We make floor-care appliances and their components, and we want to add a household robot that vacuums and wet-mops in one pass with a self-rinsing roller mop.
It will be sold with the docking station that we already build, to homes with hard floors and some rugs.

1. Volume is 200,000 a year. We have moulding, press, machining, forming, finishing and assembly shops, and suppliers for castings, profiles, textiles, rubber, springs, electronics, motors and fasteners.
2. It passes under furniture with 100 mm clear and turns on the spot in a 400 mm gap. Mass is at most 4 kg empty.
3. Rated power is 75 W at 14.4 V. It runs 50 minutes at that power and recharges within 5 hours.
4. It drives at 0.25 m/s, and its wheels follow a 20 mm drop in the floor.
5. Suction is at least 25 kPa at the fan. Long hair must not stop it, and fingers must not reach anything that can cut them.
6. The mop presses on the floor with at least 7 N, wets to within 10 mm of a skirting on the right, and stays clear of 6 mm rug pile.
7. It sweeps square room corners on its right.
8. It holds 200 ml of dust, 100 ml of clean water and 80 ml of used water, and carries 0.3 kg in all.
9. A 5 N knock in front is felt. Whatever reaches out yields below 15 N when pushed back toward the body.
10. It finds its own way and stops at stairs.
11. Station, measured from the floor and the docking centreline: 20 V, 2 A contacts 41 mm each side, 77 mm up; 8 mm water couplings at 54 mm (refill) and 30 mm (drain); homing beams at 42 mm; a 38 × 28 mm dust port under the body, centred 51 mm left and 153 mm ahead of the rear face.
12. IEC 60335-1 and 60335-2-2 apply.

**Design reasoning**

**Getting a full-length wet roller to the wall**

A robot that turns on the spot in 400 mm wants to be round. I take a body radius of 175 mm with the drive axle through its centre, which leaves room for the charging contacts to stand slightly proud.

The mop decides the layout. A 50 mm roller centred 77 mm behind the axle has its rear edge at 102 mm, where the body is 2 × √(175² − 102²) = 284 mm wide. A 260 mm roller fits there with its end plates. Its motor does not fit beside it: 260 + 68 = 328 mm. Shortening the roller to suit would cost 44 mm of mopped width. So the 28 mm gear motor goes inside the roller, in a closed sleeve with a shaft seal.

A fixed roller would end 131 mm off centre and leave a 44 mm dry strip beside the body. I therefore slide the whole mop 44 mm to the right on two 6 mm stainless rods. The pile then ends at 175 mm and the end cap stands 8 mm beyond it, so at least 8 mm at the wall stays dry.

A rack drives the carriage out through a spring of about 0.12 N/mm. It is compressed from 135 mm free to 89 mm, which gives 5.6 N, and to 45 mm when the mop is pushed fully home, which gives 11 N. The slide motor's 0.15 N m on a 7.2 mm pitch radius pushes with 21 N. The mop yields only along its slide, so a catch from ahead or behind goes into the rods.

Twelve nozzles wet the pile. A stainless scraper squeezes it by a third, and a pump lifts the dirty water from a gutter to the used tank. The roller needs an estimated 0.3 N m; 9 W at 200 rpm gives 0.43.

A 7 mm crank lifts the hood 12 mm. Against weight and springs it holds an estimated 18 N at the top, where its lever is almost gone. Its motor could push 0.15 / 0.007 = 21 N even at full lever. With the crank down the hood floats 2 mm, and weight and two springs press the roller on the floor.

Over rugs a curved shield turns under the raised roller. Its hoop has a 29 mm radius, so the lowest point is 25 + 12 − 29 = 8 mm up. The carriage may sag 0.6 mm under the lifting load. I accept that, with two deep ribs along it.

**Corners, hair and low furniture**

A side brush whose hub stays inside the body, 116 mm right and 92 mm ahead, is 102 mm from the corner when the body touches both walls. Bristles that long would run under the right tyre, 92 mm away. So the hub sits on a 46 mm arm that swings out 60°. The corner is then 58 mm from the hub's axis, and the tufts reach 65 mm from it. The arm's slip clutch lets go at an estimated 0.2 N m, about 4 N at the hub for a push from ahead. A push squarely from the right runs almost along the arm, though, and ends in its pivot. When the motor swings the arm out against something, a current limit holds the force down.

The lidar's turning head is 13 mm high. On top of a 90 mm body it would reach 103 mm, over the limit. I put it behind a slot in the bumper, where it sees a little over half a circle, less the shadows of two 1.4 mm posts. It is blind to the rear. Four cliff sensors look down, two in front and one at each side. There is none behind, so the robot may only reverse over floor that it has just crossed.

The main brush is 36 mm across and 162 mm long. A 12 W motor at 9,500 rpm gives 12 mN m; through 7.9:1 and two meshes at 90% that is about 0.08 N m at 1,200 rpm, against an estimated need of 0.055. The housing floats 1.5 mm down and 4.3 mm up on two pivots, and a bellows joins it to the bin. A blade inside the roller is worked once a turn by a cam, behind a comb with 1 mm gaps. The fan's grille has slots of about 4 mm.

**Wheels that follow the floor**

The 72 mm wheels hang on arms that are also their gearboxes, pivoted 48 mm ahead of the axle. The robot's weight holds the arms against their upper stops. When the floor falls away they swing 29°, which lowers the wheel 25 mm. A tension spring 55 mm above the pivot pulls with 0.135 × (88.5 − 34.8) = 7.3 N. That is 7.3 × 55 / 48 = 8.4 N at the tyre at ride height, and just under 4 N fully dropped. With the mop pressing on the floor and the floating brush resting on its skids, an empty robot may have no more than those 8.4 N on each wheel, so whether the arms then stay on their stops is to be tested, and the springs must be weaker if they don't. On a wet floor 8.4 N is too little for the tyres to grip with the push worked out below.

The wheel needs 0.3 N m, or 8.3 N of push each. A 6 W motor at 4,100 rpm gives 14 mN m. Through 51:1 and three meshes at 90% that is 0.52 N m, and 80 rpm makes 0.30 m/s. Neither wheel has a brake.

**Pieces, wires and water**

At this volume nearly everything is injection moulded. That asks for draft, rounded loaded corners, and edges that lean 3° where mould halves shut on each other.

- The chassis carries battery and boards, and the bottom cover closes the battery's bay, so both are flame-retardant PC-ABS. The other outer covers, water tanks and the brush housing are ABS; the dust bin and the windows are PC.
- Wheel arms, caster and rear roller are PA6, for toughness. The mop's frame is glass-filled PA6, for stiffness.
- Gears are mostly acetal; the small motors' pinions are glass-filled PA6.
- The mop shield and roller tube have constant sections, so they are extruded and sawn.
- Foam seals are die-cut, and scraper and strainer are blanked from stainless sheet.

Motors, fan, lidar, camera, pumps, bearings, sensors and the battery are bought as tested units. Five small gear motors are splash-proof and find their stops by encoder, which saves end switches.

The pack is eight 18650 cells, 14.4 V and 5.2 Ah. Charging at 1.5 A puts about 25 W at most into the pack, out of the station's 40 W, and leaves most of the rest for the electronics.

The leads to the wheel arms have slack, and the rear harness crosses the mop bay in notches. Neighbouring board sockets with different supplies differ in size or pin count. The 4 mm hoses keep a 12.5 mm bend radius, and two of them roll in loops as the mop slides and lifts.

Assembly starts from the open chassis. The caster, wheel modules, brush module, fan, side arm, mop, clean tank and all hoses go in first. The main board, sensor deck, bumper and upper frame follow. The battery goes in from below, under the screwed bottom cover. The user lifts out bin and used tank under magnetic lids, frees the brush guard with two thumb tabs, and pulls off the mop's end cap by hand.

**Against the list**

- Height: met, 90.6 mm with the button disc at the top of its play.
- Turning gap: met, under 355 mm over the contacts with arm and mop in. Soft bristles reach further.
- Mass: estimated 3.5 kg, to be weighed.
- Power: missed with everything at full rating. The fan and the main drives alone are rated at 55 + 12 + 12 + 9 = 88 W, before losses, so the controller must hold the fan well under 42 W when the others work hardest.
- Run time: 75 Wh / 75 W = 60 minutes by calculation, to be tested.
- Charging: an estimated 4 hours, to be tested.
- Speed: 0.30 m/s by calculation, but missed with the mop down. By the figures above the tyres would need a friction of 8.3 / 8.4 = 0.99, more than a wet floor gives. The drag must come well under 8.3 N a wheel; how far is to be worked out from the measured drag. Moving weight back hardly helps, since the mop presses 77 mm behind the axle and the caster rolls 123 mm ahead of it: a robot of 34.3 N balanced on its axle, about to tip back when the mop lifts, still has up to 10.5 × 77 / 123 = 6.6 N on the caster, and then (34.3 − 10.5 − 6.6) / 2 = 8.6 N on each wheel, less its share of what the brush's skids carry.
- Wheel drop: met by travel, 25 mm against 20. But the switch that stops all drives when a wheel hangs is first touched at 21 mm, only 0.2 mm of its plunger's way past the 20. Its tolerances have to be worked out, or it may stop the robot at such a drop.
- Suction: missed while the other drives work hardest. The fan is rated at 30 kPa, but by the fan laws 42 W gives 30 × (42 / 55)^(2/3) = 25 kPa, and it is left less. It takes a fan that makes 25 kPa on what is left, perhaps with less airflow; how much is left has to be worked out from the drives' measured losses.
- Hair: to be tested. Finger guards: 1 mm and about 4 mm gaps, to be tested with the standard's probes.
- Mop force: an estimated 8.5 to 10.5 N, to be tested.
- Wall strip: the pile reaches to 8 mm, but the last nozzle stands 14.5 mm short of its end, so wetting there is to be tested.
- Rug clearance: 7.4 mm with the sag and the hood level. The guide pins have enough play for one end to hang lower, so this is to be tested.
- Corners: met for reach, 58 mm of the tufts' 65, or √(48² + 41²) = 63 mm when the mop's end cap holds the body 8 mm off the wall; pick-up to be tested.
- Volumes: about 240, 115 and 90 ml by calculation. Dust is met. Both tanks' level sensors sit below the brim and may report full early, so the usable water is to be tested, and the sensors must sit higher if it falls short. The used tank is smaller than the clean one and relies on the floor keeping some water.
- Payload: 0.3 kg brings the robot to 3.8 kg, which the drives are sized for; to be tested.
- Bumper: its two springs give about 2.3 N where the switches trip, to be tested.
- Yielding: 11 N for the mop, and about 4 N for the arm pushed from ahead, before friction; to be tested. Rods and floor may add only 15 − 11 = 4 N to the mop's share; beyond that its spring must be softer. Missed for a push on the arm squarely from the right, which its pivot takes. The arm's shell, with its motor and gears, must slide inward on its sleeve against a spring that gives below 15 N, while the sleeve, whose collar all but touches the lift crank, stays on the pivot; how far the shell can go has to be worked out.
- Finding its way and stopping at stairs: to be tested.
- Station: met by position; docking to be tested.
- Safety standards: to be tested. I expect the flame tests to look first at the bottom cover under the padded battery. Ordinary ABS would go on burning there, so the cover is moulded in the chassis's flame-retardant PC-ABS, at a higher price.

The model that follows doesn't yet have the sliding arm shell, the thriftier fan or a mop with less drag. The arm, the fan and the tyres' grip hold up its release.

design.py (build123d, millimetres) builds the pieces and their assembly, and ends with product, the parts list, where each made piece names the folder of its shop programs. Its other words: bodies: what moves as one, the first standing still; rolls: how it runs on the floor; cables: drawn only; order: each copy with the way it comes from, and how far; show: about six seconds of the product at work; along: threaded on before the wire is fixed; yearly: how many are made in a year; spec: the ratings, loads, sizes and flows of such a product; tools: tool points with their payload. Part 1 of 5:

FILE: design.py
"""Robot vacuum with a self-rinsing roller mop. It faces -y; +x is its left side; the origin lies under the wheel axle."""
import functools
import itertools
import math

from build123d import *


# ---------------------------------------------------------------- moulding and fastening
SIDES = (1, -1)  # left, right
WALL = 2
DRAFT = 0.6  # degrees
SLOPE = math.tan(math.radians(DRAFT))
SHUT_OFF = 3  # degrees that an edge leans where the halves of a mould shut on each other
SHUT_SLOPE = math.tan(math.radians(SHUT_OFF))
GATE_ROOM = 0.55  # left free over the scar of a gate
COVE, RIB_COVE, TUB_R = 1, 0.6, 2.4  # radii: inside corners between walls, roots of ribs, and round the floors of the tanks and the bin
PLAY = 0.2  # running fit of moulded pieces
TIGHT = 0.06  # press fit in plastic
LEAD, DOWEL_D, DOWEL_H = 0.4, 4.4, 0.7  # lead-in chamfers, and the noses that locate a gearbox's cover
BACKLASH = 0.2  # modules
SHIFT = 0.4  # profile shift of small pinions, taken off their wheels
SCREW, PILOT, CLEAR, BOSS, HEAD_ROOM, PILOT_DEPTH = 2.5, 2, 2.8, 5.5, 6, 9  # thread-forming screws 2.5 x 8
SMALL_SCREW, SMALL_PILOT, SMALL_CLEAR, SMALL_BOSS = 2.2, 1.7, 2.5, 4.6  # thread-forming screws 2.2 x 6.5
PIN, PIN_PLAY = 2, 0.1  # gear pins, ISO 2338; a pin that is shut in slips into its holes
KNURL = 0.02  # a knurled pin in its hole; the knurl itself is not drawn
BEARING_688 = (8, 10.6, 16, 5)  # bore, inner ring, outside, width
BEARING_684 = (4, 5.6, 9, 4)


# ---------------------------------------------------------------- levels of the body
RADIUS, HEIGHT = 175, 90
COVER_T, BAY_WALL, SCREW_SINK = 2.5, 2.7, 0.5
BELLY, SKIRT = 11, 20  # ground clearance under the covers and under the bumper
FLOOR, FLOOR_TOP = 22.5, 25  # the chassis plate
DECK, DECK_TOP, LID = 83.8, 85.8, 87.5  # the upper frame's plate and the lids' underside
LID_R, SEAM_Y = 169.5, 66
LID_GATE = 10  # each lid is gated on the seam, so far off the middle, and bevelled underneath for the other's gate

# ---------------------------------------------------------------- sketches
def polar(radius, angle, centre=(0, 0)):
    return (centre[0] + radius * math.cos(math.radians(angle)), centre[1] + radius * math.sin(math.radians(angle)))


def heading(a, b):
    return math.degrees(math.atan2(b[1] - a[1], b[0] - a[0]))


def rim(radius, bearing):
    """A place on a circle about the body's centre; the bearing counts from the front toward the left."""
    return polar(radius, bearing - 90)


def both(*places):
    """Each place and its mirror image on the other side."""
    return [(side * p[0], *p[1:]) for p in places for side in SIDES]


def outline(*corners):
    """A polygon; a corner (x, y, r) is rounded."""
    marks = []
    for before, corner, after in zip(corners[-1:] + corners[:-1], corners, corners[1:] + corners[:1]):
        at, radius = Vector(*corner[:2]), corner[2] if len(corner) > 2 else 0
        back, on = (Vector(*before[:2]) - at).normalized(), (Vector(*after[:2]) - at).normalized()
        half = math.radians(back.get_angle(on)) / 2
        reach = radius / math.tan(half)
        marks.append((at + back * reach, at + (back + on).normalized() * (radius / math.sin(half) - radius), at + on * reach) if radius else (at,))
    return closed(marks)


def closed(marks):
    """The face inside a row of points and three-point arcs, which straight lines join."""
    edges = []
    for mark, following in zip(marks, marks[1:] + marks[:1]):
        if len(mark) == 3:
            edges.append(Edge.make_three_point_arc(*mark))
        if (Vector(mark[-1]) - Vector(following[0])).length > 1e-6:
            edges.append(Edge.make_line(mark[-1], following[0]))
    face = Face(Wire(edges))
    return face if face.normal_at().Z > 0 else -face


def rect(x0, x1, y0, y1, r=0):
    return outline((x0, y0, r), (x1, y0, r), (x1, y1, r), (x0, y1, r))


def blunted(sketch, r):
    """A sketch with all its corners rounded."""
    return sketch.face().fillet_2d(r, sketch.vertices())


def disc(d, at=(0, 0)):
    return Face(Wire.make_circle(d / 2, Plane((at[0], at[1], 0))))


def discs(d, places):
    return [disc(d, at) for at in places]


def belt(*circles):
    """The outline of a taut band round circles (x, y, r), taken anticlockwise."""
    pairs = list(zip(circles, circles[1:] + circles[:1]))
    ways = [heading(a, b) - math.degrees(math.acos((a[2] - b[2]) / math.dist(a[:2], b[:2]))) for a, b in pairs]
    return closed([tuple(polar(c[2], start + (end - start) % 360 * k, c) for k in (0, 0.5, 1)) for c, start, end in zip(circles, ways[-1:] + ways[:-1], ways)])


def slot(a, b, width):
    return belt((*a, width / 2), (*b, width / 2))


def sector(inner, outer, start, end, centre=(0, 0)):
    """Part of a ring, from one angle to another."""
    angles = (start, (start + end) / 2, end)
    return closed([tuple(polar(outer, a, centre) for a in angles), tuple(polar(inner, a, centre) for a in angles[::-1]) if inner else (centre,)])


def band(inner, outer, start, end):
    """Part of a ring about the body's centre, between two bearings."""
    return sector(inner, outer, start - 90, end - 90)


def hexagon(across, r=0):
    return outline(*[(*polar(across / math.sqrt(3), 60 * k), r) for k in range(6)])


def flatted(d, flat):
    """A round section with a flat toward +y."""
    half = math.sqrt(flat * (d - flat))
    return closed([((-half, flat - d / 2), (0, -d / 2), (half, flat - d / 2))])


def put(sketch, at=(0, 0), angle=0):
    return sketch.moved(Location((at[0], at[1], 0), angle))


def twin(*sketches):
    """Each sketch and its mirror image on the other side."""
    return [s for sketch in sketches for s in (sketch, sketch.mirror(Plane.YZ))]


def teeth(module, count, shift=0.0, only=None, hub=0):
    """Involute teeth, 20 deg, one of them along +x; only: the numbers of those that a sector keeps, on a hub of that radius."""
    pitch, pressure = module * count / 2, math.radians(20)
    base, tip, root = pitch * math.cos(pressure), pitch + module * (1 + shift), pitch - module * (1.25 - shift)
    involute = lambda r: math.tan(a := math.acos(min(base / r, 1))) - a
    half = lambda r: math.degrees((module * (math.pi / 2 + 2 * shift * math.tan(pressure)) - BACKLASH * module / 2) / (2 * pitch) + involute(pitch) - involute(r))
    low = max(base, root) if base - root > 0.05 else root
    flank, marks = (low, (2 * low + tip) / 3, tip), []
    for k in only or range(count):
        middle = 360 * k / count
        marks += [(polar(root, middle - half(low)),), tuple(polar(r, middle - half(r)) for r in flank),
                  tuple(polar(r, middle + half(r)) for r in flank[::-1]), (polar(root, middle + half(low)),)]
    if only:
        first, last = 360 * (only[0] - 1) / count, 360 * (only[-1] + 1) / count
        marks.append((polar(hub, last), polar(hub, (first + last) / 2 + 180), polar(hub, first)))
    return closed(marks)


def meshed(at, count, angle, other_at, other_count):
    """The angle at which a gear stands when it meshes with one that stands at the given angle."""
    way = heading(at, other_at)
    return way + 180 - (0.5 - (way - angle) * count / 360) * 360 / other_count


# ---------------------------------------------------------------- features, used inside BuildPart
ACROSS = Plane.YZ  # sketches in (y, z), heights along x
AHEAD = Plane.XZ  # sketches in (x, z), heights toward the front


def prisms(sketches, start, end, draft=DRAFT, on=Plane.XY):
    """Sketches extruded from one height over a plane to another; they narrow toward the end by the draft."""
    solids = []
    for sketch in sketches if isinstance(sketches, list) else [sketches]:
        for face in sketch.faces():
            solid = extrude(face.moved(Location((0, 0, start))), end - start, dir=(0, 0, 1), mode=Mode.PRIVATE).solid()
            if draft:
                walls = [f for f in solid.faces() if abs(f.normal_at().Z) < 0.5]
                solid = solid.draft(walls, Plane((0, 0, start), z_dir=(0, 0, end - start)), draft)
            solids.append(solid.moved(on.location))
    return solids


def pad(sketches, start, end, draft=DRAFT, on=Plane.XY):
    add(prisms(sketches, start, end, draft, on))


def pocket(sketches, start, end, draft=DRAFT, on=Plane.XY):
    add(prisms(sketches, start, end, draft, on), mode=Mode.SUBTRACT)


def plate(sketches, start, end, on=Plane.XY):
    """A thin pad, which needs no draft."""
    pad(sketches, start, end, 0, on)


def pierce(sketches, start, end, on=Plane.XY):
    """A hole or window without draft."""
    pocket(sketches, start, end, 0, on)


def edges_at(part, level):
    return ShapeList(edge for edge in part.edges() if all(abs((edge @ k).Z - level) < 0.01 for k in (0, 0.5, 1)))


def tubs(sketches, start, end, r=COVE, draft=DRAFT):
    """Prisms whose end is rounded all round."""
    return [solid.fillet(r, edges_at(solid, end)) for solid in prisms(sketches, start, end, draft)]


def footed(sketches, start, end, r=COVE, draft=DRAFT):
    """Prisms that run out into the face that they stand on with a fillet."""
    floor = prisms(disc(4 * RADIUS), start, start - math.copysign(1, end - start), 0)[0]
    walls = [floor + solid for solid in prisms(sketches, start, end, draft)]
    return [wall.fillet(r, edges_at(wall, start).sort_by(SortBy.LENGTH)[:-1]) - floor for wall in walls]


def spun(*corners, at=(0, 0)):
    """A section (radius, height) revolved about an upright axis."""
    return revolve(outline(*corners).moved(Plane.XZ.location), Axis.Z, mode=Mode.PRIVATE).moved(Location((at[0], at[1], 0)))


def bosses(places, start, end, d=BOSS, pilot=PILOT, deep=PILOT_DEPTH):
    """Screw bosses from start to end, with their pilot holes at the end."""
    pad([disc(d + 2 * abs(end - start) * SLOPE, at) for at in places], start, end)
    pocket(discs(pilot + 0.08, places), end, end - math.copysign(deep, end - start))


def bores(d, places, mouth, throat):
    """Cored holes that narrow from their mouth to the diameter d."""
    pocket(discs(d + 2 * abs(mouth - throat) * SLOPE, places), mouth, throat)


def cut(*solids):
    add(list(solids), mode=Mode.SUBTRACT)


def lead_in(d, places, mouth, inward, flat=0):
    """Chamfers the mouths of bores; inward: +1 or -1 along z; flat: the depth of a flat in the bore."""
    tip = d / 2 - flat - 0.1
    deep = mouth + inward * (d / 2 + LEAD - tip)
    cut(*[spun((0, mouth), (d / 2 + LEAD, mouth), (tip, deep), (0, deep), at=at) for at in places])


def pointed(d, end, inward):
    """Chamfers the end of a shaft."""
    cut(spun((d / 2 - LEAD, end), (d, end), (d, end + inward * (d / 2 + LEAD))))


def shaft_bore(d, flat, tight, length):
    """A flatted bore that is pressed onto a motor's shaft from z = 0."""
    pierce(flatted(d - tight, flat - tight), 0, length)
    lead_in(d - tight, [(0, 0)], 0, 1, d - flat)


def dowels(places, top):
    """Hollow noses on screw bosses, which locate a cover."""
    pad(discs(DOWEL_D, places), top, top + DOWEL_H, 10)
    pierce(discs(PILOT + 0.08, places), top, top + DOWEL_H)


def dowel_seats(places, face):
    pocket(discs(DOWEL_D + 0.1, places), face, face + DOWEL_H + 0.1, 10)


def pair(solid):
    return [solid, solid.mirror(Plane.YZ)]


def mirrored(shape, plane):
    with BuildPart() as image:
        add(mirror(shape, about=plane, mode=Mode.PRIVATE))
    return image.part


def toothed_wheel(module, count, shift, start, end, hub):
    """A moulded gear: a toothed rim on a thinner web."""
    plate(teeth(module, count, shift), start, end)
    pocket(disc(module * (count - 7 + 2 * shift)) - disc(hub), end, start + math.copysign(1.8, end - start), 2)


def apart(stage):
    """The centre distance of a gear stage (module, pinion, wheel)."""
    return stage[0] * (stage[1] + stage[2]) / 2


def stand(at, z, angle=0, down=False):
    """The place of an upright piece; down turns it over."""
    return Location((at[0], at[1], z), angle) * Rot(180 * down, 0, 0)


def lie(at, x, angle=0, way=1):
    """The place of a piece whose axis points along +x or -x, through (y, z)."""
    return ACROSS.location * stand(at, x, angle, way < 0)


# ---------------------------------------------------------------- standard parts and bought units
CAN_D, CAN_BOSS, CAN_SHAFT, CAN_FLAT, CAN_HOLES, CAN_TAPPED = 27.7, 10, 2.3, 2, 8, 3.6  # motors of the 365 and 385 frame
MICRO_W, MICRO_H, MICRO_BOSS, MICRO_HOLES, MICRO_SHAFT, MICRO_FLAT, MICRO_REACH = 12, 10, 4, 4.5, 3, 2.5, 10  # N20 gear motors
MICRO_WALL = 1.5  # the wall that they are screwed to
SWITCH_L, SWITCH_T, SWITCH_FACE, SWITCH_TIP, SWITCH_OFF, SWITCH_HOLES = 12.8, 5.8, 5, 5.9, -1.5, 3.25
SWITCH_PRESS, SWITCH_TRAVEL = 0.7, 0.8  # the microswitch trips within 0.5
DETECTOR_TIP, DETECTOR_TRAVEL, DETECTOR_GAP = 9.2, 3.6, 0.2  # the bumper's detector switches trip after 0.8
ENCODER_END = 27  # from a sealed gear motor's face to the end of its cap
ELBOW_STEM, ELBOW_D, ELBOW_H, ELBOW_RISE, BARB_D, BARB_ROOT, BARB_TIP = (3.25, 5), 4.4, 5.5, 3.5, 2.9, 3, 9


def make_screw(d, length, head, high, point):
    """A pan-head screw with a cross recess."""
    with BuildPart() as screw:
        add(spun((0, -length), (d / 2 - 0.38 * point, -length), (d / 2, point - length), (d / 2, 0), (head / 2, 0), (head / 2, 0.55 * high), (0.34 * head, high), (0, high)))
        pierce(rect(-0.26 * head, 0.26 * head, -0.07 * head, 0.07 * head) + rect(-0.07 * head, 0.07 * head, -0.26 * head, 0.26 * head), high, 0.35 * high)
    return screw.part


def make_pin(d, length):
    with BuildPart() as pin:
        Cylinder(d / 2, length, align=(Align.CENTER, Align.CENTER, Align.MIN))
        chamfer(pin.edges().filter_by(GeomType.CIRCLE), d / 10)
    return pin.part


def make_ring(inside, outside, length):
    """A washer, a bearing ring, a length of tube or the room of a coil spring."""
    with BuildPart() as ring:
        plate(disc(outside) - disc(inside), 0, length)
    return ring.part


def make_inner_ring(bearing):
    return make_ring(bearing[0], bearing[1], bearing[3])


def make_outer_ring(bearing):
    return make_ring(bearing[1] + 0.1, bearing[2], bearing[3])


def make_can_motor(length, encoder=0):
    with BuildPart() as motor:
        add(spun((0, -length - 2.5), (CAN_BOSS / 2, -length - 2.5), (CAN_BOSS / 2, -length), (CAN_D / 2 - 0.5, -length), (CAN_D / 2 - 0.5, 5 - length), (CAN_D / 2, 5 - length),
                 (CAN_D / 2, 0, 0.9), (CAN_BOSS / 2, 0), (CAN_BOSS / 2, 2), (0, 2)))
        plate(twin(rect(8.8, 9.2, -1.4, 1.4)), -length, -length - 3)  # terminals
        if encoder:
            plate(disc(CAN_D - 4), -length - 2.5, -length - encoder)  # board of the Hall encoder
        pierce([disc(CAN_SHAFT + 0.04), *discs(2.5, both((CAN_HOLES, 0)))], 2, -CAN_TAPPED)
    return motor.part


def make_can_shaft(length):
    with BuildPart() as shaft:
        plate(disc(CAN_SHAFT), -2.9, 2.2)
        plate(flatted(CAN_SHAFT, CAN_FLAT), 2.2, length)
        pointed(CAN_SHAFT, length, -1)
    return shaft.part


def make_micro_motor():
    face = rect(-MICRO_W / 2, MICRO_W / 2, -MICRO_H / 2, MICRO_H / 2)
    with BuildPart() as motor:
        plate(face, 0, -1.5)
        plate(discs(2, [(4.9, -3.9), (-4.9, 3.9)]), -0.5, -8.5)  # posts between the plates
        plate(disc(5.8, (-1.8, -1.8)), -8.2, -5)  # a middle gear
        plate(face, -8, -9)
        plate(disc(MICRO_BOSS), 0, 0.8)
        pierce([disc(MICRO_SHAFT + 0.06), *discs(1.6, both((MICRO_HOLES, 0)))], 2, -2)
        plate(disc(MICRO_W) & rect(-7, 7, -MICRO_H / 2, MICRO_H / 2), -9, -24)
        plate(disc(5), -24, -25)  # rear bearing
        plate(twin(rect(3.8, 4.2, -0.9, 0.9)), -24, -27)  # terminals
    return motor.part


def make_sealed_motor():
    """The same gear motor with a closed gearbox, and a Hall encoder under a potted cap."""
    face = rect(-MICRO_W / 2, MICRO_W / 2, -MICRO_H / 2, MICRO_H / 2)
    with BuildPart() as motor:
        plate(face, 0, -9)
        plate(disc(MICRO_BOSS), 0, 0.8)
        pierce([disc(MICRO_SHAFT + 0.06), *discs(1.6, both((MICRO_HOLES, 0)))], 2, -2)
        pierce(disc(8.4), -1.6, -4.6)  # room of the last gear
        plate(disc(MICRO_W) & face, -9, -24)
        plate(rect(-MICRO_W / 2, MICRO_W / 2, -MICRO_H / 2, MICRO_H / 2, 2), -24, -ENCODER_END)
    return motor.part


def make_micro_shaft():
    with BuildPart() as shaft:
        plate(disc(MICRO_SHAFT), -4.5, 1)
        plate(flatted(MICRO_SHAFT, MICRO_FLAT), 1, MICRO_REACH)
        pointed(MICRO_SHAFT, MICRO_REACH, -1)
        plate(disc(6.6) + [put(rect(3.05, 3.95, -0.25, 0.25), angle=360 * k / 22) for k in range(22)], -4.5, -1.7)  # the last gear
    return shaft.part


def micro_screws(at, angle):
    return [polar(MICRO_HOLES, angle + a, at) for a in (0, 180)]


def micro_holes(at, angle):
    """The three holes of an N20 gear motor's face."""
    return [disc(MICRO_BOSS + PLAY, at), *discs(1.8, micro_screws(at, angle))]


def motor_seat(place, reach=0.4):
    """Those holes in an upright wall, with the flat seats that their side core leaves for the screws."""
    return [solid.moved(place) for solid in (*prisms(micro_holes((0, 0), 0), -0.4, MICRO_WALL + reach, 0), *prisms(discs(3.4, micro_screws((0, 0), 0)), MICRO_WALL, MICRO_WALL + reach, 0))]


def make_switch_case(travel=SWITCH_TRAVEL):
    with BuildPart() as case:
        plate(rect(-SWITCH_L / 2, SWITCH_L / 2, -1.5, SWITCH_FACE) - discs(2, both((SWITCH_HOLES, 0))), 0, SWITCH_T)
        plate([rect(x - 0.25, x + 0.25, -5, -1.5) for x in (-5.08, 0, 5.08)], 2.3, 3.5)  # terminals
        pierce(disc(1.7, (SWITCH_OFF, SWITCH_T / 2)), -SWITCH_FACE, travel - 3.6, AHEAD)
    return case.part


def make_switch_plunger(tip=SWITCH_TIP):
    with BuildPart() as plunger:
        plate(disc(1.6, (SWITCH_OFF, SWITCH_T / 2)), -3.6, -tip, AHEAD)
        fillet(plunger.edges().group_by(Axis.Y)[-1], 0.3)
    return plunger.part


def make_elbow():
    """Its stem points down from z = 0, and its barb along +x."""
    (d, length), r = ELBOW_STEM, BARB_D / 2
    with BuildPart() as elbow:
        add(spun((0, -length), (d / 2 - 0.3, -length), (d / 2, 0.8 - length), (d / 2, 0), (ELBOW_D / 2, 0), (ELBOW_D / 2, ELBOW_H), (0, ELBOW_H)))
        add(spun((0, 0), (r, 0), (r, BARB_TIP - 2.5), (r + 0.25, BARB_TIP - 2.5), (r - 0.1, BARB_TIP), (0, BARB_TIP)).moved(lie((0, ELBOW_RISE), 0)))
        pierce(disc(2), -length, ELBOW_RISE + 1.1)
        pierce(disc(1.9, (0, ELBOW_RISE)), 0, BARB_TIP, ACROSS)
    return elbow.part


# ---------------------------------------------------------------- shared by the small drives
MODULE, PINION, PINION_W = 0.8, 18, 4
CRANK, CRANK_PIN, CRANK_PIN_L, CRANK_HUB = 7, 4, 6, 6


def make_drive_pinion():
    with BuildPart() as pinion:
        toothed_wheel(MODULE, PINION, 0, 0, PINION_W, 6)
        shaft_bore(MICRO_SHAFT, MICRO_FLAT, TIGHT, PINION_W)
    return pinion.part


def make_lift_crank():
    """Lifts the mop or the side arm by its pin, which stands on -y."""
    with BuildPart() as crank:
        plate(belt((0, 0, 3.2), (0, -CRANK, 2.4)), CRANK_HUB, CRANK_HUB - 2.5)
        pad(disc(6.2), CRANK_HUB - 2.5, 0)
        pad(disc(CRANK_PIN + 0.06, (0, -CRANK)), CRANK_HUB, CRANK_HUB + CRANK_PIN_L)
        shaft_bore(MICRO_SHAFT, MICRO_FLAT, TIGHT / 2, CRANK_HUB)
    return crank.part


# ---------------------------------------------------------------- drive wheels: drawn in (y, z), with x as the height
TRACK, TYRE_D, TYRE_W, TREAD, BLOCKS, GROOVE = 240, 72, 21, 2, 18, 3.5
SIPE_W, SIPE_DEPTH, SIPE_PITCH = 0.6, 0.4, 3.6  # three fine grooves across each block, so many degrees apart
RIM_D, RIM_FLANGE, TYRE_STRETCH = 58, 1.5, 0.98
AXLE = (0, TYRE_D / 2)
ARM_PIVOT, PIVOT_PIN, PIVOT_LENGTH, PIVOT_START = (-48, 24), 4, 50, 104
PIVOT_END, PIVOT_LUG = PIVOT_START + PIVOT_LENGTH, 4  # the pin slides from outside into two closed lugs of the chassis, which reach so far round its axis
WHEEL_DROP = 29  # degrees: the wheel drops 25 mm
WHEEL_STAGES = ((0.5, 12, 44), (0.6, 12, 48), (0.8, 12, 42))  # module, pinion, wheel: 51:1
TRAIN_ANGLE = 148
ARM_IN, ARM_FLOOR, ARM_TOP, ARM_OUT, ARM_WALL = 131, 133, 143, 145, 1.8
GEAR_BOSS, GEAR_HUB = 4.6, 7.6  # the middle gears run on bosses, which keep their gates off the walls
SLEEVE_START, SLEEVE_END = 111, 147.8
STOP_NOSE, NOSE_R, ARM_STOP_Z = 10, 1.8, 58
SPRING_Z, WHEEL_SPRING_D, PEG_NECK, POST_NECK = 79.2, 6.6, 4, 5.2  # the spring's hooks are 5.4 inside
SPRING_PEG, SPRING_POST, SPRING_SHELF = (-58, SPRING_Z), (140, 35), SPRING_Z - WHEEL_SPRING_D / 2 - 0.2
ARM_SCREWS = [(-30, 27), (-50, 44), (-8, 64)]
HUB_HEX, HUB_WEB = 6.8, 112


GEAR_2 = polar(apart(WHEEL_STAGES[2]), TRAIN_ANGLE, AXLE)
GEAR_1 = polar(apart(WHEEL_STAGES[1]), TRAIN_ANGLE, GEAR_2)
WHEEL_MOTOR = polar(apart(WHEEL_STAGES[0]), TRAIN_ANGLE, GEAR_1)
WHEEL_MOTOR_HOLES = [polar(CAN_HOLES, TRAIN_ANGLE + a, WHEEL_MOTOR) for a in (90, -90)]


def arm_outline(inset=0):
    box = belt((*AXLE, 20.4 - inset), (*ARM_SCREWS[2], 6.5 - inset), (*WHEEL_MOTOR, 15.5 - inset), (*ARM_PIVOT, 7.5 - inset)) + rect(0, 17 - inset, 40, ARM_STOP_Z - inset, 2.5 - inset)
    return box & rect(-100, 100, 0, SPRING_SHELF - inset)


def spring_ear():
    return belt((*SPRING_PEG, 3.4), (SPRING_PEG[0] + 7, SPRING_PEG[1] - 11, 9))


@functools.cache
def make_left_wheel_arm():
    """Gearbox case and suspension arm in one."""
    bore, ring, outside, width = BEARING_688
    with BuildPart() as arm:
        plate(arm_outline() + spring_ear() + disc(CAN_D, WHEEL_MOTOR), ARM_IN, ARM_FLOOR)
        pad(arm_outline() - arm_outline(ARM_WALL), ARM_FLOOR, ARM_TOP, 1)
        pad(disc(8, ARM_PIVOT), ARM_FLOOR, ARM_TOP)
        pad(disc(PEG_NECK, SPRING_PEG), ARM_FLOOR, ARM_OUT)  # the cover carries its tip
        bosses(ARM_SCREWS, ARM_FLOOR, ARM_TOP)
        dowels(ARM_SCREWS[::2], ARM_TOP)
        pad(disc(outside + 5, AXLE), ARM_IN, ARM_IN - width)  # bearing boss
        pad(disc(9, ARM_PIVOT) + slot(ARM_PIVOT, (ARM_PIVOT[0] - STOP_NOSE, ARM_PIVOT[1]), 2 * NOSE_R + 0.2), ARM_IN, SLEEVE_START)  # sleeve with the lower stop
        plate(disc(GEAR_BOSS, GEAR_1), ARM_FLOOR, ARM_FLOOR + 1 - PLAY)  # the first gear runs on it
        plate(disc(PIN + 2.5, GEAR_2), ARM_IN, ARM_IN - 1)  # cap over one gear pin; the motor's rim shuts the other in
        bores(outside - TIGHT, [AXLE], ARM_IN - width, ARM_IN)  # seat for a 688 bearing
        pierce([disc(ring + 2.4, AXLE), disc(CAN_BOSS + 0.1, WHEEL_MOTOR), *discs(CLEAR, WHEEL_MOTOR_HOLES), *discs(PIN + PIN_PLAY / 2, (GEAR_1, GEAR_2))], ARM_IN, ARM_FLOOR + 1)
        lead_in(outside, [AXLE], ARM_IN - width, 1)
        lead_in(CAN_BOSS + 0.1, [WHEEL_MOTOR], ARM_IN, 1)
        lead_in(PIN, [GEAR_1], ARM_FLOOR + 1 - PLAY, -1)
        lead_in(PIN, [GEAR_2], ARM_FLOOR, -1)
        for mouth in (SLEEVE_START, ARM_TOP):
            bores(PIVOT_PIN + 0.1, [ARM_PIVOT], mouth, ARM_IN + 1)
    return arm.part


@functools.cache
def make_left_arm_cover():
    with BuildPart() as cover:
        plate(arm_outline() + spring_ear(), ARM_TOP, ARM_OUT)
        pad(disc(8, ARM_PIVOT), ARM_OUT, SLEEVE_END)
        bores(PIVOT_PIN + PLAY, [ARM_PIVOT], SLEEVE_END, ARM_TOP)
        plate(discs(PIN + 2.5, (GEAR_1, GEAR_2)), ARM_OUT, ARM_OUT + 1.2)  # caps over the gear pins
        plate(disc(GEAR_BOSS, GEAR_2), ARM_TOP, ARM_TOP - 0.4)  # the second gear runs on it
        pierce(discs(PIN + PIN_PLAY, (GEAR_1, GEAR_2)), ARM_TOP - 0.4, ARM_OUT + PLAY)
        lead_in(PIN, [GEAR_2], ARM_TOP - 0.4, 1)
        pierce([disc(BEARING_688[0] + PLAY, AXLE), disc(PEG_NECK, SPRING_PEG), *discs(CLEAR, ARM_SCREWS)], ARM_TOP, ARM_OUT)
        dowel_seats(ARM_SCREWS[::2], ARM_TOP)
        for d, places in ((PIN, [GEAR_1]), (BEARING_688[0] + PLAY, [AXLE]), (PEG_NECK, [SPRING_PEG])):
            lead_in(d, places, ARM_TOP, 1)
    return cover.part


def make_right_wheel_arm():
    return mirrored(make_left_wheel_arm(), Plane.XY)


def make_right_arm_cover():
    return mirrored(make_left_arm_cover(), Plane.XY)


def make_wheel_pinion():
    module, count, _ = WHEEL_STAGES[0]
    with BuildPart() as pinion:
        plate(teeth(module, count, SHIFT), 0, 5)
        shaft_bore(CAN_SHAFT, CAN_FLAT, TIGHT, 5)
    return pinion.part


def make_first_gear():
    with BuildPart() as gear:
        toothed_wheel(WHEEL_STAGES[0][0], WHEEL_STAGES[0][2], -SHIFT, 4.6, 1, GEAR_HUB)
        plate(teeth(*WHEEL_STAGES[1][:2], SHIFT), 4.6, ARM_TOP - ARM_FLOOR - PLAY)
        pierce(disc(PIN + PLAY), 0, ARM_TOP - ARM_FLOOR)
    return gear.part


def make_second_gear():
    with BuildPart() as gear:
        toothed_wheel(WHEEL_STAGES[1][0], WHEEL_STAGES[1][2], -SHIFT, 5.9, 9.4, GEAR_HUB)
        plate(teeth(*WHEEL_STAGES[2][:2], SHIFT), PLAY, 5.9)
        pierce(disc(PIN + PLAY), 0, ARM_TOP - ARM_FLOOR)
    return gear.part


def make_output_gear():
    """The last gear, with the wheel's hexagon axle."""
    bore, ring, _, width = BEARING_688
    seat, tip = ARM_IN - ARM_FLOOR, HUB_WEB + WALL - ARM_FLOOR
    with BuildPart() as gear:
        toothed_wheel(WHEEL_STAGES[2][0], WHEEL_STAGES[2][2], -SHIFT, 0.5, 5.5, 9)
        plate(disc(ring - 0.4), 0.5, seat)
        pad(disc(bore + TIGHT), seat, seat - width)
        pad(hexagon(HUB_HEX), seat - width, tip)
        pad(disc(bore + 0.1), 5.5, ARM_OUT - ARM_FLOOR)
        pocket(disc(4.4), ARM_OUT - ARM_FLOOR, tip + PILOT_DEPTH + 1.5)
        pocket(disc(PILOT + 0.08), tip, tip + PILOT_DEPTH)
    return gear.part


def make_wheel_hub():
    web, half, neck = HUB_WEB - TRACK / 2, TYRE_W / 2, ARM_IN - BEARING_688[3] - TRACK / 2
    with BuildPart() as hub:
        add(spun((0, web), (RIM_D / 2 - 5, web, 2 * COVE), (RIM_D / 2 - 2.5, -half), (RIM_D / 2 + RIM_FLANGE, -half), (RIM_D / 2 + RIM_FLANGE, RIM_FLANGE - half),
                 (RIM_D / 2 + 0.2, RIM_FLANGE - half), (RIM_D / 2 - 0.03, half), (RIM_D / 2 - 1.6, half), (RIM_D / 2 - 1.95, web + WALL, COVE), (0, web + WALL)))
        add(footed(disc(11.6), web + WALL, neck - 1, draft=1))
        plate(disc(BEARING_688[1] - 0.4), neck - 1, neck)
        add(footed([put(rect(4.6, RIM_D / 2 - 1, -0.7, 0.7), angle=60 * k + 30) for k in range(6)], web + WALL, 1, RIB_COVE))  # ribs
        pocket(hexagon(HUB_HEX + 0.05), neck, web + WALL)
        lead_in(HUB_HEX + 0.6, [(0, 0)], neck, -1, 0.3)
        pierce(disc(HUB_HEX - 1), web + WALL, web + WALL - GATE_ROOM)  # clears the scar of the axle's gate
        pierce(disc(CLEAR), web, web + WALL)
    return hub.part


def make_tyre():
    """Two rows of blocks, half a pitch apart."""
    gap = math.degrees(GROOVE / TYRE_D)
    with BuildPart() as tyre:
        for way in SIDES:
            starts = [360 * (k + way / 4) / BLOCKS for k in range(BLOCKS)]
            row = closed([tuple(polar(r, a + b) for b in turns) for a in starts for r, turns in
                          ((TYRE_D / 2, (gap - 180 / BLOCKS, 0, 180 / BLOCKS - gap)), (TYRE_D / 2 - TREAD, (180 / BLOCKS - gap + 0.6, 180 / BLOCKS, 180 / BLOCKS + gap - 0.6)))])
            sipes = [put(rect(TYRE_D / 2 - SIPE_DEPTH, TYRE_D, -SIPE_W / 2, SIPE_W / 2), angle=a + k * SIPE_PITCH) for a in starts for k in (-1, 0, 1)]
            plate(row - sipes, 0, way * TYRE_W / 2)
        pierce(disc(TYRE_STRETCH * RIM_D), -TYRE_W, TYRE_W)
        pierce(disc(TYRE_STRETCH * (RIM_D + 2 * RIM_FLANGE)), -TYRE_W, RIM_FLANGE - TYRE_W / 2)
    return tyre.part


# ---------------------------------------------------------------- caster and rear roller
CASTER, CASTER_WELL, CASTER_ROOF, CASTER_NECK = (0, -132), 49, 28, 37
CASTER_D, CASTER_W, CASTER_TRAIL, CASTER_STEM, CASTER_GROOVES = 24, 22, 9, 7, 24
CASTER_AXLE, CASTER_PIN, WASHER = (CASTER[1] + CASTER_TRAIL, CASTER_D / 2), (3, 30), (3.2, 9, 0.8)
REAR_ROLLER, REAR_ROLLER_D, REAR_ROLLER_W = (147, 9.5), 16, 10


def caster_slot():
    return prisms(rect(-CASTER_W / 2 - 0.5, CASTER_W / 2 + 0.5, CASTER_TRAIL - CASTER_D / 2 - 1.2, 30, 1), 4, CASTER_D + 1)


def make_caster_fork():
    """A bowl that swivels in its well, with a slot for the wheel."""
    r, top, low = CASTER_WELL / 2 - 1.5, CASTER_ROOF - 1, 7.5
    with BuildPart() as fork:
        add(spun((0, low), (r - 0.3, low, 11), (r, top), (0, top)))
        room = spun((0, low + WALL), (r - 0.3 - WALL, low + WALL, 9), (r - WALL, top), (0, top))
        cut(room - prisms(rect(-CASTER_W / 2 - 2.7, CASTER_W / 2 + 2.7, CASTER_TRAIL - CASTER_D / 2 - 3.4, 30, 2), 4, top + 1)[0])
        cut(*caster_slot())
        plate(disc(CASTER_STEM + 4), top, CASTER_ROOF - 0.05)  # thrust face
        bosses([(0, 0)], top, CASTER_NECK + PLAY, CASTER_STEM - 0.2)
        pierce(disc(CASTER_PIN[0] - KNURL, (CASTER_TRAIL, CASTER_D / 2)), -r, r, ACROSS)
    return fork.part


def barrel(d, width, crown, bore, grooves=0):
    """A crowned roller, cored from both sides."""
    half, r = width / 2, d / 2
    with BuildPart() as roller:
        section = closed([((bore / 2 + 0.15, -half),), ((r - crown, -half), (r, 0), (r - crown, half)), ((bore / 2 + 0.15, half),), ((bore / 2, 0),)])
        revolve(section.moved(AHEAD.location), Axis.Z)
        for way in SIDES:
            pocket(disc(d - 2 * crown - 3) - disc(bore + 3.2), way * half, way, 1)
        if grooves:
            pierce([put(rect(r - 0.4, d, -0.4, 0.4), angle=360 * (k + 0.5) / grooves) for k in range(grooves)], -half, half)  # tread on the crown
    return roller.part


def make_caster_wheel():
    return barrel(CASTER_D, CASTER_W, 3, CASTER_PIN[0] + PLAY, CASTER_GROOVES)


def make_rear_roller():
    return barrel(REAR_ROLLER_D, REAR_ROLLER_W, 1.5, PIN + PLAY)


# ---------------------------------------------------------------- main brush
BRUSH, BRUSH_D, BRUSH_ENDS, VANES, VANE_TWIST = (-33, 18), 36, (-85, 77), 6, 60
BRUSH_CORE, BRUSH_BORE, VANE_BORE = 18, 15, 17.6
GATE_GROOVE = 4  # a groove in the vanes' bore that clears the scar of the core's gate
TUNNEL_R, TUNNEL_WALL, TUNNEL_RIM = 19.5, 1.8, 8
BRUSH_PIVOT, BRUSH_SINK, BRUSH_FLOAT, TRUNNION = (-68, 18), 2.5, 7, 4  # degrees: the brush follows the floor 1.5 mm down and 4.3 mm up
TRUNNION_X = ((95, 101), (-76, -70))
BRUSH_STAGES = ((0.6, 16, 56), (0.6, 15, 34))  # 7.9:1
CASE_IN, CASE_FLOOR, CASE_TOP, CASE_OUT = 79, 81, 93.2, 95
BRUSH_GEAR = polar(apart(BRUSH_STAGES[1]), 97, BRUSH)
BRUSH_MOTOR = polar(apart(BRUSH_STAGES[0]), 97, BRUSH_GEAR)
BRUSH_MOTOR_HOLES = [polar(CAN_HOLES, a, BRUSH_MOTOR) for a in (7, 187)]
CASE_SCREWS = [(-51.5, 49.5), (-14, 35.5)]
TAB_TIP = 5
FLOAT_TAB = (TAB_TIP, BELLY + COVER_T + (TAB_TIP - BRUSH_PIVOT[0]) * math.sin(math.radians(BRUSH_SINK)))  # its tip and its underside
CHIMNEY, CHIMNEY_TOP = (-24, 24, -27, -14), 44
IDLE_X, IDLE_W, IDLE_SIZE, BRUSH_HEX = -87, 9, 14, 5  # the brush slides 5 mm onto its hexagon
GUARD, GUARD_Z, GUARD_TOP, MOUTH = (-104, 104, -58.5, 0.5), 3, 10, (-86, 77.5, -48, -21)
GUARD_FLOOR, GUARD_SKID, GUARD_TONGUE, TONGUE_T = GUARD_Z + 1.8, 0.8, TUNNEL_RIM + 2.5, 1.4
LATCH_X, LATCH_W, LATCH_ARM, LATCH_OPEN = (-50, 42), 12, 19, 4  # the rear latches bend 4 degrees about their roots
LIP = (-90, 82)
BRUSH_MIDDLE, BRUSH_HALF = sum(BRUSH_ENDS) / 2, (BRUSH_ENDS[1] - BRUSH_ENDS[0] - 3) / 2
# The hair cutter lies in the roller, between two vanes: a cam on the idle block works a blade against a comb once a turn
BLADE_L, BLADE_T, BLADE_Y, COMB_Y, BLADE_BEVEL = 54, 0.5, (1, 11.2), (6.2, 11.8), 25
BLADE_GAPS, BLADE_PITCH, BLADE_GAP, BLADE_ROOT = 17, 3, 1, 9.8
SLIDER_T, SLIDER_R, SLIDER_END, FINGER_D, FINGER_R, VANE_START = 2.4, 6.4, 30, 2.2, 5.8, 40
CAM_D, CAM_LOW, CAM_RISE = (9.6, 13.8), 0.1, 1.5
CUTTER_STROKE = 2 * FINGER_R * CAM_RISE / CAM_D[1]
CUTTER_SPRING, CUTTER_SPRING_D, CUTTER_WIRE = (SLIDER_END, BRUSH_HALF - 9.5), 12, 0.8


def arch(centre, r, low, lean):
    """A half round on legs that reach down to low and lean out by that much."""
    y, z = centre
    return closed([((y + r + lean, low),), ((y + r, z), (y, z + r), (y - r, z)), ((y - r - lean, low),)])


def along_x(sketch, start, end, lean=0.5):
    """A section that runs along x and is cut off at both ends with draft toward its top."""
    box = sketch.bounding_box()
    ends = outline((start, box.min.Y - 1), (end, box.min.Y - 1), (end - lean, box.max.Y + 1), (start + lean, box.max.Y + 1))
    return prisms(sketch, start, end, 0, ACROSS)[0] & prisms(ends, 1 - box.min.X, -1 - box.max.X, 0, AHEAD)[0]


def grown(bounds, by, r=0):
    return rect(bounds[0] - by, bounds[1] + by, bounds[2] - by, bounds[3] + by, r)


def brush_tunnel():
    """The room inside the brush housing, which opens downward."""
    half = IDLE_SIZE / 2 + 0.25
    tunnel = along_x(arch(BRUSH, TUNNEL_R, TUNNEL_RIM - 1, 0.15), BRUSH_ENDS[0] - BRUSH_HEX - 1, CASE_IN + 3)
    return [tunnel.solid().fillet(COVE, tunnel.faces().sort_by(Axis.X)[0].edges().sort_by(Axis.Z)[1:]),
            *prisms(grown(CHIMNEY, 0.2, 3), BRUSH[1], CHIMNEY_TOP + 1),
            *tubs(rect(-101.8, BRUSH_ENDS[0], BRUSH[0] - half, BRUSH[0] + half, COVE), TUNNEL_RIM - 1, BRUSH[1] + IDLE_SIZE / 2, RIB_COVE)]


def make_brush_housing():
    y, z = BRUSH
    r, end = TUNNEL_R + TUNNEL_WALL, BRUSH_ENDS[0] - BRUSH_HEX - 2.8
    plan, idle = rect(end, CASE_IN, y - r, y + r), rect(-103.4, end + 1, y - 9.2, y + 9.2)
    with BuildPart() as housing:
        add(prisms(arch(BRUSH, r, z - 1, 0), end, CASE_IN, 0, ACROSS)[0] & prisms(rect(end, CASE_IN, y - r - 1, y + r + 1), z, z + r + 1)[0])
        pad(plan, z, TUNNEL_RIM)
        pad(idle, z, GUARD_TOP + PLAY)
        pad(idle, z, z + IDLE_SIZE / 2 + WALL)  # pocket of the idle bearing
        fillet([edge for edge in housing.edges() if abs(edge.center().X - end) < 0.3 and abs(edge.center().Y - y) < 9.5 and GUARD_TOP + 1 < edge.center().Z < z + 10 and edge.length > 2], COVE)
        pad(grown(CHIMNEY, 2, 4.8), z, CHIMNEY_TOP)
        fillet([edge for edge in housing.edges(Select.NEW) if edge.center().Z > z + 1], COVE)
        plate([rect(x - LATCH_W / 2, x + LATCH_W / 2, y - r - 0.8, y + r + 0.8) for x in LATCH_X], z - 1.5, z)  # ledges for the guard's latches
        plate(rect(TRUNNION_X[1][1] + PLAY, TRUNNION_X[1][1] + 7, BRUSH_PIVOT[0] - 3, y - r + 1), z - 3, z + 3)  # pivot arm
        plate(disc(TRUNNION - 0.1, BRUSH_PIVOT), TRUNNION_X[1][0], TRUNNION_X[1][1] + 4, ACROSS)
        cut(*brush_tunnel())
    return housing.part


def case_outline(inset=0):
    return belt((*BRUSH, 12.8 - inset), (*CASE_SCREWS[1], 4 - inset), (*BRUSH_MOTOR, 14 - inset), (*CASE_SCREWS[0], 4 - inset), (*BRUSH_GEAR, 19.5 - inset))


def make_brush_gearcase():
    """Closes the housing's left end and carries the motor."""
    bore, ring, outside, width = BEARING_688
    tip, low = FLOAT_TAB
    tab = outline((-21, low), (tip, low), (tip, low + WALL), (tip - 9, low + WALL), (-18, low + 5))
    with BuildPart() as case:
        plate(case_outline() + arch(BRUSH, TUNNEL_R + TUNNEL_WALL, TUNNEL_RIM, 0) + tab, CASE_IN, CASE_FLOOR)
        plate(sector(TUNNEL_R - 1.1, TUNNEL_R - 0.1, 0, 180, BRUSH), CASE_IN, CASE_IN - 1.5)  # spigot in the housing
        pad(case_outline(), CASE_FLOOR, CASE_TOP, 1)
        cut(*tubs(case_outline(1.5), CASE_TOP, CASE_FLOOR, draft=1))
        pad(tab - case_outline(1.2), CASE_FLOOR, CASE_TOP - 0.5)
        bosses(CASE_SCREWS, CASE_FLOOR, CASE_TOP)
        dowels(CASE_SCREWS, CASE_TOP)
        add(footed([disc(outside + 3.6, BRUSH), disc(5, BRUSH_GEAR)], CASE_FLOOR, CASE_IN + width + 1, RIB_COVE))
        bores(outside - TIGHT, [BRUSH], CASE_IN, CASE_IN + width)  # seat for a 688 bearing
        pierce(disc(ring + 2.4, BRUSH), CASE_IN + width, CASE_IN + width + 1)
        bores(PIN + PIN_PLAY / 2, [BRUSH_GEAR], CASE_IN + width + 1, CASE_FLOOR)
        pierce([disc(CAN_BOSS + 0.1, BRUSH_MOTOR), *discs(CLEAR, BRUSH_MOTOR_HOLES)], CASE_IN, CASE_FLOOR)
        lead_in(outside, [BRUSH], CASE_IN, 1)
        lead_in(CAN_BOSS + 0.1, [BRUSH_MOTOR], CASE_IN, 1)
        lead_in(PIN, [BRUSH_GEAR], CASE_IN + width + 1, -1)
    return case.part


def make_gearcase_cover():
    with BuildPart() as cover:
        plate(case_outline() + belt((*BRUSH_PIVOT, 3.5), (BRUSH[0] - 12, BRUSH[1] + 7, 10)), CASE_TOP, CASE_OUT)
        pad(disc(TRUNNION - 0.05, BRUSH_PIVOT), *TRUNNION_X[0])
        plate(disc(PIN + 2.5, BRUSH_GEAR), CASE_OUT, CASE_OUT + 1.2)  # cap over the gear pin
        pierce(disc(PIN + PIN_PLAY, BRUSH_GEAR), CASE_TOP, CASE_OUT + PLAY)
        pierce(discs(CLEAR, CASE_SCREWS), CASE_TOP, CASE_OUT)
        dowel_seats(CASE_SCREWS, CASE_TOP)
        lead_in(PIN, [BRUSH_GEAR], CASE_TOP, 1)
    return cover.part


def make_brush_pinion():
    with BuildPart() as pinion:
        plate(teeth(*BRUSH_STAGES[0][:2], SHIFT), 0, 4)
        shaft_bore(CAN_SHAFT, CAN_FLAT, TIGHT, 4)
    return pinion.part


def make_brush_gear():
    """The middle gear; z = 0 is the boss that it stands on."""
    top = CASE_TOP - CASE_IN - BEARING_688[3] - 1
    with BuildPart() as gear:
        plate(teeth(*BRUSH_STAGES[1][:2], SHIFT), PLAY, 4.6)
        toothed_wheel(BRUSH_STAGES[0][0], BRUSH_STAGES[0][2], -SHIFT, 4.6, top - 0.5, 6)
        plate(disc(5), top - 0.5, top - PLAY)
        pierce(disc(PIN + PLAY), 0, top)
    return gear.part


def make_brush_drive_gear():
    """The last gear, with the hexagon that the brush slides onto; z = 0 is the bearing's inner face."""
    bore, ring, _, width = BEARING_688
    with BuildPart() as gear:
        toothed_wheel(BRUSH_STAGES[1][0], BRUSH_STAGES[1][2], -SHIFT, width + 1.4, width + 5.1, 8)
        plate(disc(ring - 0.4), width + 1.4, width)
        pad(disc(bore + TIGHT), width, 0)
        pad(hexagon(HUB_HEX), 0, BRUSH_ENDS[1] - BRUSH_HEX - CASE_IN)
        pocket(disc(3.6), width + 5.1, -5)
    return gear.part


def cutter_slot():
    """The slot that the comb and the blade stand in; z = 0 is the roller's middle."""
    return prisms(rect(SLIDER_T / 2 - 0.05, SLIDER_T / 2 + 2 * BLADE_T + 0.07, -BLADE_L / 2 - 0.2, BLADE_L / 2 + CUTTER_STROKE + 0.2), -5, -BRUSH_CORE / 2 - 3, 0, AHEAD)


def core_bores():
    return [prisms(disc(BRUSH_BORE), way * BRUSH_HALF, 0)[0] for way in SIDES]


def make_brush_core():
    with BuildPart() as core:
        plate(disc(BRUSH_CORE), -BRUSH_HALF, BRUSH_HALF)
        cut(*core_bores())
        cut(*cutter_slot())
    return core.part


def gate_groove():
    return prisms(disc(GATE_GROOVE, (BRUSH_CORE / 2 + GATE_ROOM - GATE_GROOVE / 2, 0)), -GATE_GROOVE, 2 * BRUSH_HALF, 0)

def make_brush_vanes():
    """Rubber vanes that meet in a chevron at the middle."""
    root, tip = BRUSH_CORE / 2 + 1.5, BRUSH_D / 2
    with BuildPart() as vanes:
        star = outline(*[polar(r, 360 * k / VANES + a) for k in range(VANES) for r, a in ((root, -6), (tip, -2), (tip, 2), (root, 6), (root, 180 / VANES))])
        for way in SIDES:
            loft([put(star, angle=VANE_START + VANE_TWIST * k / 4).moved(Location((0, 0, way * BRUSH_HALF * k / 4))) for k in range(5)])
        pierce(disc(VANE_BORE), -BRUSH_HALF, BRUSH_HALF)  # stretched onto the core
        cut(*cutter_slot(), *gate_groove())
    return vanes.part


def brush_plug():
    plate(disc(BRUSH_CORE + 8), 0, 1.5)  # flange against hair
    pad(disc(BRUSH_BORE - 0.05), 1.5, 11)


def make_brush_socket():
    with BuildPart() as plug:
        brush_plug()
        pocket(hexagon(HUB_HEX + 0.2), 0, 9)
        lead_in(HUB_HEX + 1.2, [(0, 0)], 0, 1, 0.5)
    return plug.part


def make_brush_plug():
    shoulder = IDLE_X - BRUSH_ENDS[0]
    with BuildPart() as plug:
        brush_plug()
        pad(disc(BEARING_684[1] + 2), 0, shoulder, 26)  # shoulder for the inner ring
        pocket(disc(BRUSH_BORE - 3.4) - disc(7), 11, 1.8, 1.5)
        pocket(rect(-2, 2, 4.2, BRUSH_BORE), 11, 1.5)  # way for the cutter's finger
        pierce(disc(FINGER_D + PLAY, (0, FINGER_R)), 0, 1.5)
        pierce(disc(BEARING_684[0] - KNURL), shoulder, 3)
        bores(BEARING_684[0], [(0, 0)], 11, 3)
    return plug.part


def make_idle_block():
    """Holds the roller's bearing; the slanted ring on its face is the cutter's cam."""
    bore, ring, outside, width = BEARING_684
    half, r = IDLE_SIZE / 2, CAM_D[1] / 2
    with BuildPart() as block:
        pad(rect(-half, half, -half, half, 2.5), 0, IDLE_W)
        wedge = outline((-r, 0), (-r, -CAM_LOW), (r, -CAM_LOW - CAM_RISE), (r, 0))
        add(prisms(disc(CAM_D[1] - 0.1) - disc(CAM_D[0]), 0, -2, 0)[0] & prisms(wedge, -half, half, 0, ACROSS)[0])
        bores(outside - TIGHT, [(0, 0)], 0, width)  # seat for a 684 bearing
        pocket(disc(ring + 1.4), IDLE_W, width)
        lead_in(outside - 0.3, [(0, 0)], 0, 1)
    return block.part


def make_cutter_slide():
    """Carries the blade; its finger reaches through the plug to the cam."""
    half, r, end, neck = SLIDER_T / 2, SLIDER_R, SLIDER_END, 11 - BRUSH_HALF
    tip = IDLE_X - BRUSH_MIDDLE + CAM_LOW + (CAM_RISE - CUTTER_STROKE) / 2 + FINGER_D / 2 + 0.02
    with BuildPart() as slider:
        plate(outline((-r, end, 1), (-r, -end, 1), (1, -end - 4), (FINGER_R - 1.3, neck), (FINGER_R + 1.3, neck), (r, -end), (r, end, 1)), -half, half, ACROSS)
        for way in SIDES:
            pad(rect(-BLADE_Y[0], BLADE_Y[0] - 0.02, 0.2 - end, end - 0.02), way * half, way * r, on=ACROSS)
            plate(rect(0, r - 1, way * (BLADE_L / 2 + 0.02), way * (end - 0.5)), half, half + BLADE_T, ACROSS)  # shoulders of the blade
        add(spun((0, tip - FINGER_D / 2), (FINGER_D / 2, tip - FINGER_D / 2, FINGER_D / 2 - 0.1), (FINGER_D / 2, neck), (0, neck), at=(0, FINGER_R)))
    return slider.part


def toothed_strip(start, end, low, high):
    middles = [BLADE_PITCH * (k - (BLADE_GAPS - 1) / 2) for k in range(BLADE_GAPS)]
    gaps = [(x + a * BLADE_GAP / 2, y, 0.3) for x in middles[::-1] for a, y in ((1, high), (1, BLADE_ROOT), (-1, BLADE_ROOT), (-1, high))]
    return [(start, low, 0.3), (end, low, 0.3), (end, high, 0.3), *gaps, (start, high, 0.3)]


def blade_outline():
    return toothed_strip(-BLADE_L / 2, BLADE_L / 2, *BLADE_Y)


def comb_outline():
    return toothed_strip(-BLADE_L / 2 - CUTTER_STROKE - 0.1, BLADE_L / 2 + 0.1, *COMB_Y)


def make_hair_blade():
    """Shears the hair that lies in the comb's gaps; its bevelled teeth stay below the comb's."""
    top, run = BLADE_Y[1], 1 / math.tan(math.radians(BLADE_BEVEL))
    with BuildPart() as blade:
        plate(outline(*blade_outline()), 0, BLADE_T)
        pierce(outline((top, 0.1), (top - run, 1.1), (top + 1, 1.1), (top + 1, 0.1)), -BLADE_L, BLADE_L, ACROSS)
    return blade.part


def make_hair_comb():
    """Blunt teeth, 1 mm apart, which keep a finger off the blade."""
    with BuildPart() as comb:
        plate(outline(*comb_outline()), 0, BLADE_T)
    return comb.part


def make_cutter_spring():
    return make_ring(CUTTER_SPRING_D - 2 * CUTTER_WIRE, CUTTER_SPRING_D, CUTTER_SPRING[1] - CUTTER_SPRING[0])


def latch_places():
    """Where each latch's hook begins, and the way in which its arm stands off the housing."""
    return [(x, BRUSH[0] + way * (TUNNEL_R + TUNNEL_WALL + 0.2), way) for x in LATCH_X for way in SIDES]


def latch_arms():
    """Each rear latch's place, and the x of its arm's root and of its free end."""
    return [(x, y, x + math.copysign(LATCH_ARM, x), x - math.copysign(LATCH_W / 2, x)) for x, y, way in latch_places() if way > 0]


def latch_span(section, x):
    """A section that runs along x, as wide as a latch."""
    ends = prisms(rect(x - LATCH_W / 2 - 0.5, x + LATCH_W / 2 + 0.5, -RADIUS, RADIUS), 0, 2 * BRUSH[1], SHUT_OFF)[0]
    return prisms(section, x - LATCH_W, x + LATCH_W, 0, ACROSS)[0] & ends


def latch_windows():
    """The room under each hook. The rear hooks are square; the front ones have ramps, and let go when the guard is swung down."""
    z = BRUSH[1]
    roofs = {1: ((0.8, z + 0.05), (-0.4, z + 0.05)), -1: ((0.8, z - 0.15), (-0.1, z + 0.75), (-0.4, z + 0.75))}
    return [latch_span(outline(*[(y + way * a, b) for a, b in ((-1.4, 0), (1, 0), *roofs[way])]), x) for x, y, way in latch_places()]


def latch_slits():
    """The windows in the sole that free the rear latches' arms and thumb tabs."""
    return [rect(root, end - math.copysign(1.4, x), y - 0.3, y + 6) + rect(x - 5, x + 5, y + 1, y + 7.7) for x, y, root, end in latch_arms()]


def guard_dish(inset):
    plan, knee = grown(GUARD, -1.1 * inset, 12 - inset), GUARD_TOP - 1
    return [*prisms(plan, knee, GUARD_TOP, 0), *(tubs(plan, knee, GUARD_Z + inset, draft=28) if inset else prisms(plan, knee, GUARD_Z, 28))]


def make_brush_guard():
    (mid, z), floor, r = BRUSH, GUARD_FLOOR, TUNNEL_R
    inside = (BRUSH_ENDS[0] - BRUSH_HEX - 0.8, CASE_IN - 0.1, mid - r, mid + r)
    skid = outline((GUARD[2] + 3.4, GUARD_Z + 0.1), (MOUTH[2] + 1, GUARD_SKID, 12), (MOUTH[3] - 7, GUARD_SKID, 6), (MOUTH[3] - 2, GUARD_Z + 0.1))
    with BuildPart() as guard:
        add(guard_dish(0))
        cut(*guard_dish(floor - GUARD_Z), *prisms(latch_slits(), floor, floor + COVE, 0))
        # the wall that shuts the suction chamber: the housing's rim stands on its shoulder, and its tongue reaches up inside
        pad(rect(inside[0] - TUNNEL_WALL, inside[1], inside[2] - TUNNEL_WALL + 0.1, inside[3] + TUNNEL_WALL - 0.1), floor, TUNNEL_RIM)
        plate(rect(inside[0], inside[1] - 0.05, *inside[2:]), TUNNEL_RIM, GUARD_TONGUE)
        pad(rect(inside[0] - TUNNEL_WALL + 0.1, inside[0] + 1, mid - IDLE_SIZE / 2, mid + IDLE_SIZE / 2), TUNNEL_RIM, z - IDLE_SIZE / 2)
        cut(*tubs(grown(inside, 0.1 - TONGUE_T, COVE + 0.5), z, floor))
        for x, y, way in latch_places():
            side = [(y + way * a, b) for a, b in ((0.7, floor - 0.5), (2.5, floor - 0.5), (2.1, z + 3), (1.1, z + 3), (0, z + 1.1), (0, z - 0.5), (0.7, z - 0.5))]
            add(latch_span(outline(*side), x))
        pierce([rect(root, end - math.copysign(2, x), y - 0.8, y + 8) for x, y, root, end in latch_arms()], GUARD_Z, GUARD_Z + 0.3)  # sunk fields round the tabs
        pierce(latch_slits(), GUARD_Z, floor)
        for x, y, root, _ in latch_arms():
            pad(rect(x, root + math.copysign(1, x), y + 0.8, y + 2.8), floor, z - 2)  # spring arm
            pad(rect(root, root + math.copysign(3, x), y + 0.2, y + 3.8), floor, z - 1.5)  # its post
            plate(rect(x - 2.5, x + 2.5, y + 1.5, y + 5.5, 0.5), floor, floor + 1)
            plate(rect(x - 2.5, x + 2.5, y + 1.5, y + 5.5, 0.5), floor, GUARD_Z - 0.8)  # thumb tab: pushed back, it draws the hook off its ledge
        cut(*latch_windows())
        pad([rect(IDLE_X - IDLE_W - 1, inside[0] - 1, mid + a - 0.9, mid + a + 0.9) for a in (-3.5, 3.5)], floor, z - IDLE_SIZE / 2)  # ribs that carry the idle block
        pad(rect(IDLE_X - IDLE_W - 2.2, IDLE_X - IDLE_W - 0.1, mid - 6, mid + 6), floor, z + 2)  # and stop it endways
        plate(skid, MOUTH[0] - 4, MOUTH[0] - 0.3, ACROSS)
        plate(skid, MOUTH[1] + 0.3, MOUTH[1] + 4, ACROSS)
        pierce(grown(MOUTH, 0, 2), GUARD_Z, floor + COVE)
        pierce([rect(x - 0.5, x + 0.5, GUARD[2] + 3.6, MOUTH[2] - 1) for x in (-31, -4, 23, 52)] + [rect(x - 4, x + 4, -15, -9.5) for x in (-77, -23, 15, 69)], GUARD_Z, GUARD_Z + 0.5)
    return guard.part


LIP_SECTION = ((-21, GUARD_Z), (-22.5, 0.9), (-21.5, 0.4), (-19.5, 1.8), (-15.5, 1.8), (-15.5, GUARD_Z))


def make_brush_lip():
    with BuildPart() as lip:
        plate(outline(*LIP_SECTION), *LIP, ACROSS)
    return lip.part


# ---------------------------------------------------------------- air path: bellows, bin, filter, fan
BIN_SHELF, BIN_BOTTOM, BIN_TOP, BIN_WALL, BIN_SPIGOT = 54, 17, 83.5, 1.8, 3
BIN_TRAY, BIN_WELL = (-92, 32, -33, 40), (-28, 76, 3, 40)  # 240 ml ahead of the filter
BIN_CLIPS, CLIP_W, CLIP_Z = [(BIN_TRAY[0], 3, -1), (BIN_WELL[1], 21, 1)], 8, 73  # x of the wall, y and the way outward
DUST_PORT, DUST_HOLE = (32, 70, 8, 36), (42, 66.5, 12, 32)  # in the bottom cover and in the bin
PORT_COLLAR = (DUST_PORT[0] - 4, *DUST_PORT[1:])  # joins the port to the bin, round the flap and its spring
FLAP_PIN, FLAP_PIN_L, FLAP_OPEN, FLAP_T, FLAP_FOAM, FLAP_BEAD = (35, BIN_BOTTOM - 2), 26, 45, 1.6, 2, 0.7  # the bead squeezes the foam by 30%
FLAP_TOP, FLAP_EDGE, FLAP_Y = BIN_BOTTOM - FLAP_FOAM - 0.1, 39.5, sum(DUST_HOLE[2:]) / 2
FLAP_SEAL = ((2, 2), (-1.5, 1))  # how far its outer and inner edge lie from the hole's, and their corner radii
FLAP_WIRE, FLAP_COIL, FLAP_TURNS, FLAP_PITCH, FLAP_LEG, FLAP_SLANT = 0.6, 3.3, 14, 0.65, 6, 45
BIN_MAGNET, BIN_MAGNET_Y = (-55, 58), BIN_TRAY[2] + 2.3  # sunk in the front wall, where a Hall switch on the main board feels it
FILTER_END, FILTER_Z = -28.5, (62, 72)  # 36 cm2 of face
FAN, FAN_D, FAN_Z, FAN_TOP, FAN_INLET, FAN_MOTOR = (-68, 17.7), 40, 26.8, 51.1, 22, 28
FAN_GASKET, BIN_SEAL, SEAL_GAP = (26.2, 37, 4), 3, 2.1  # foam, squeezed by 28 and 30%
FAN_LIP, FAN_BARS, FAN_BAR_T, FAN_GRILLE_Z = FAN_TOP + 2, (-5, 0, 5), 1.2, (-3, 0.8)
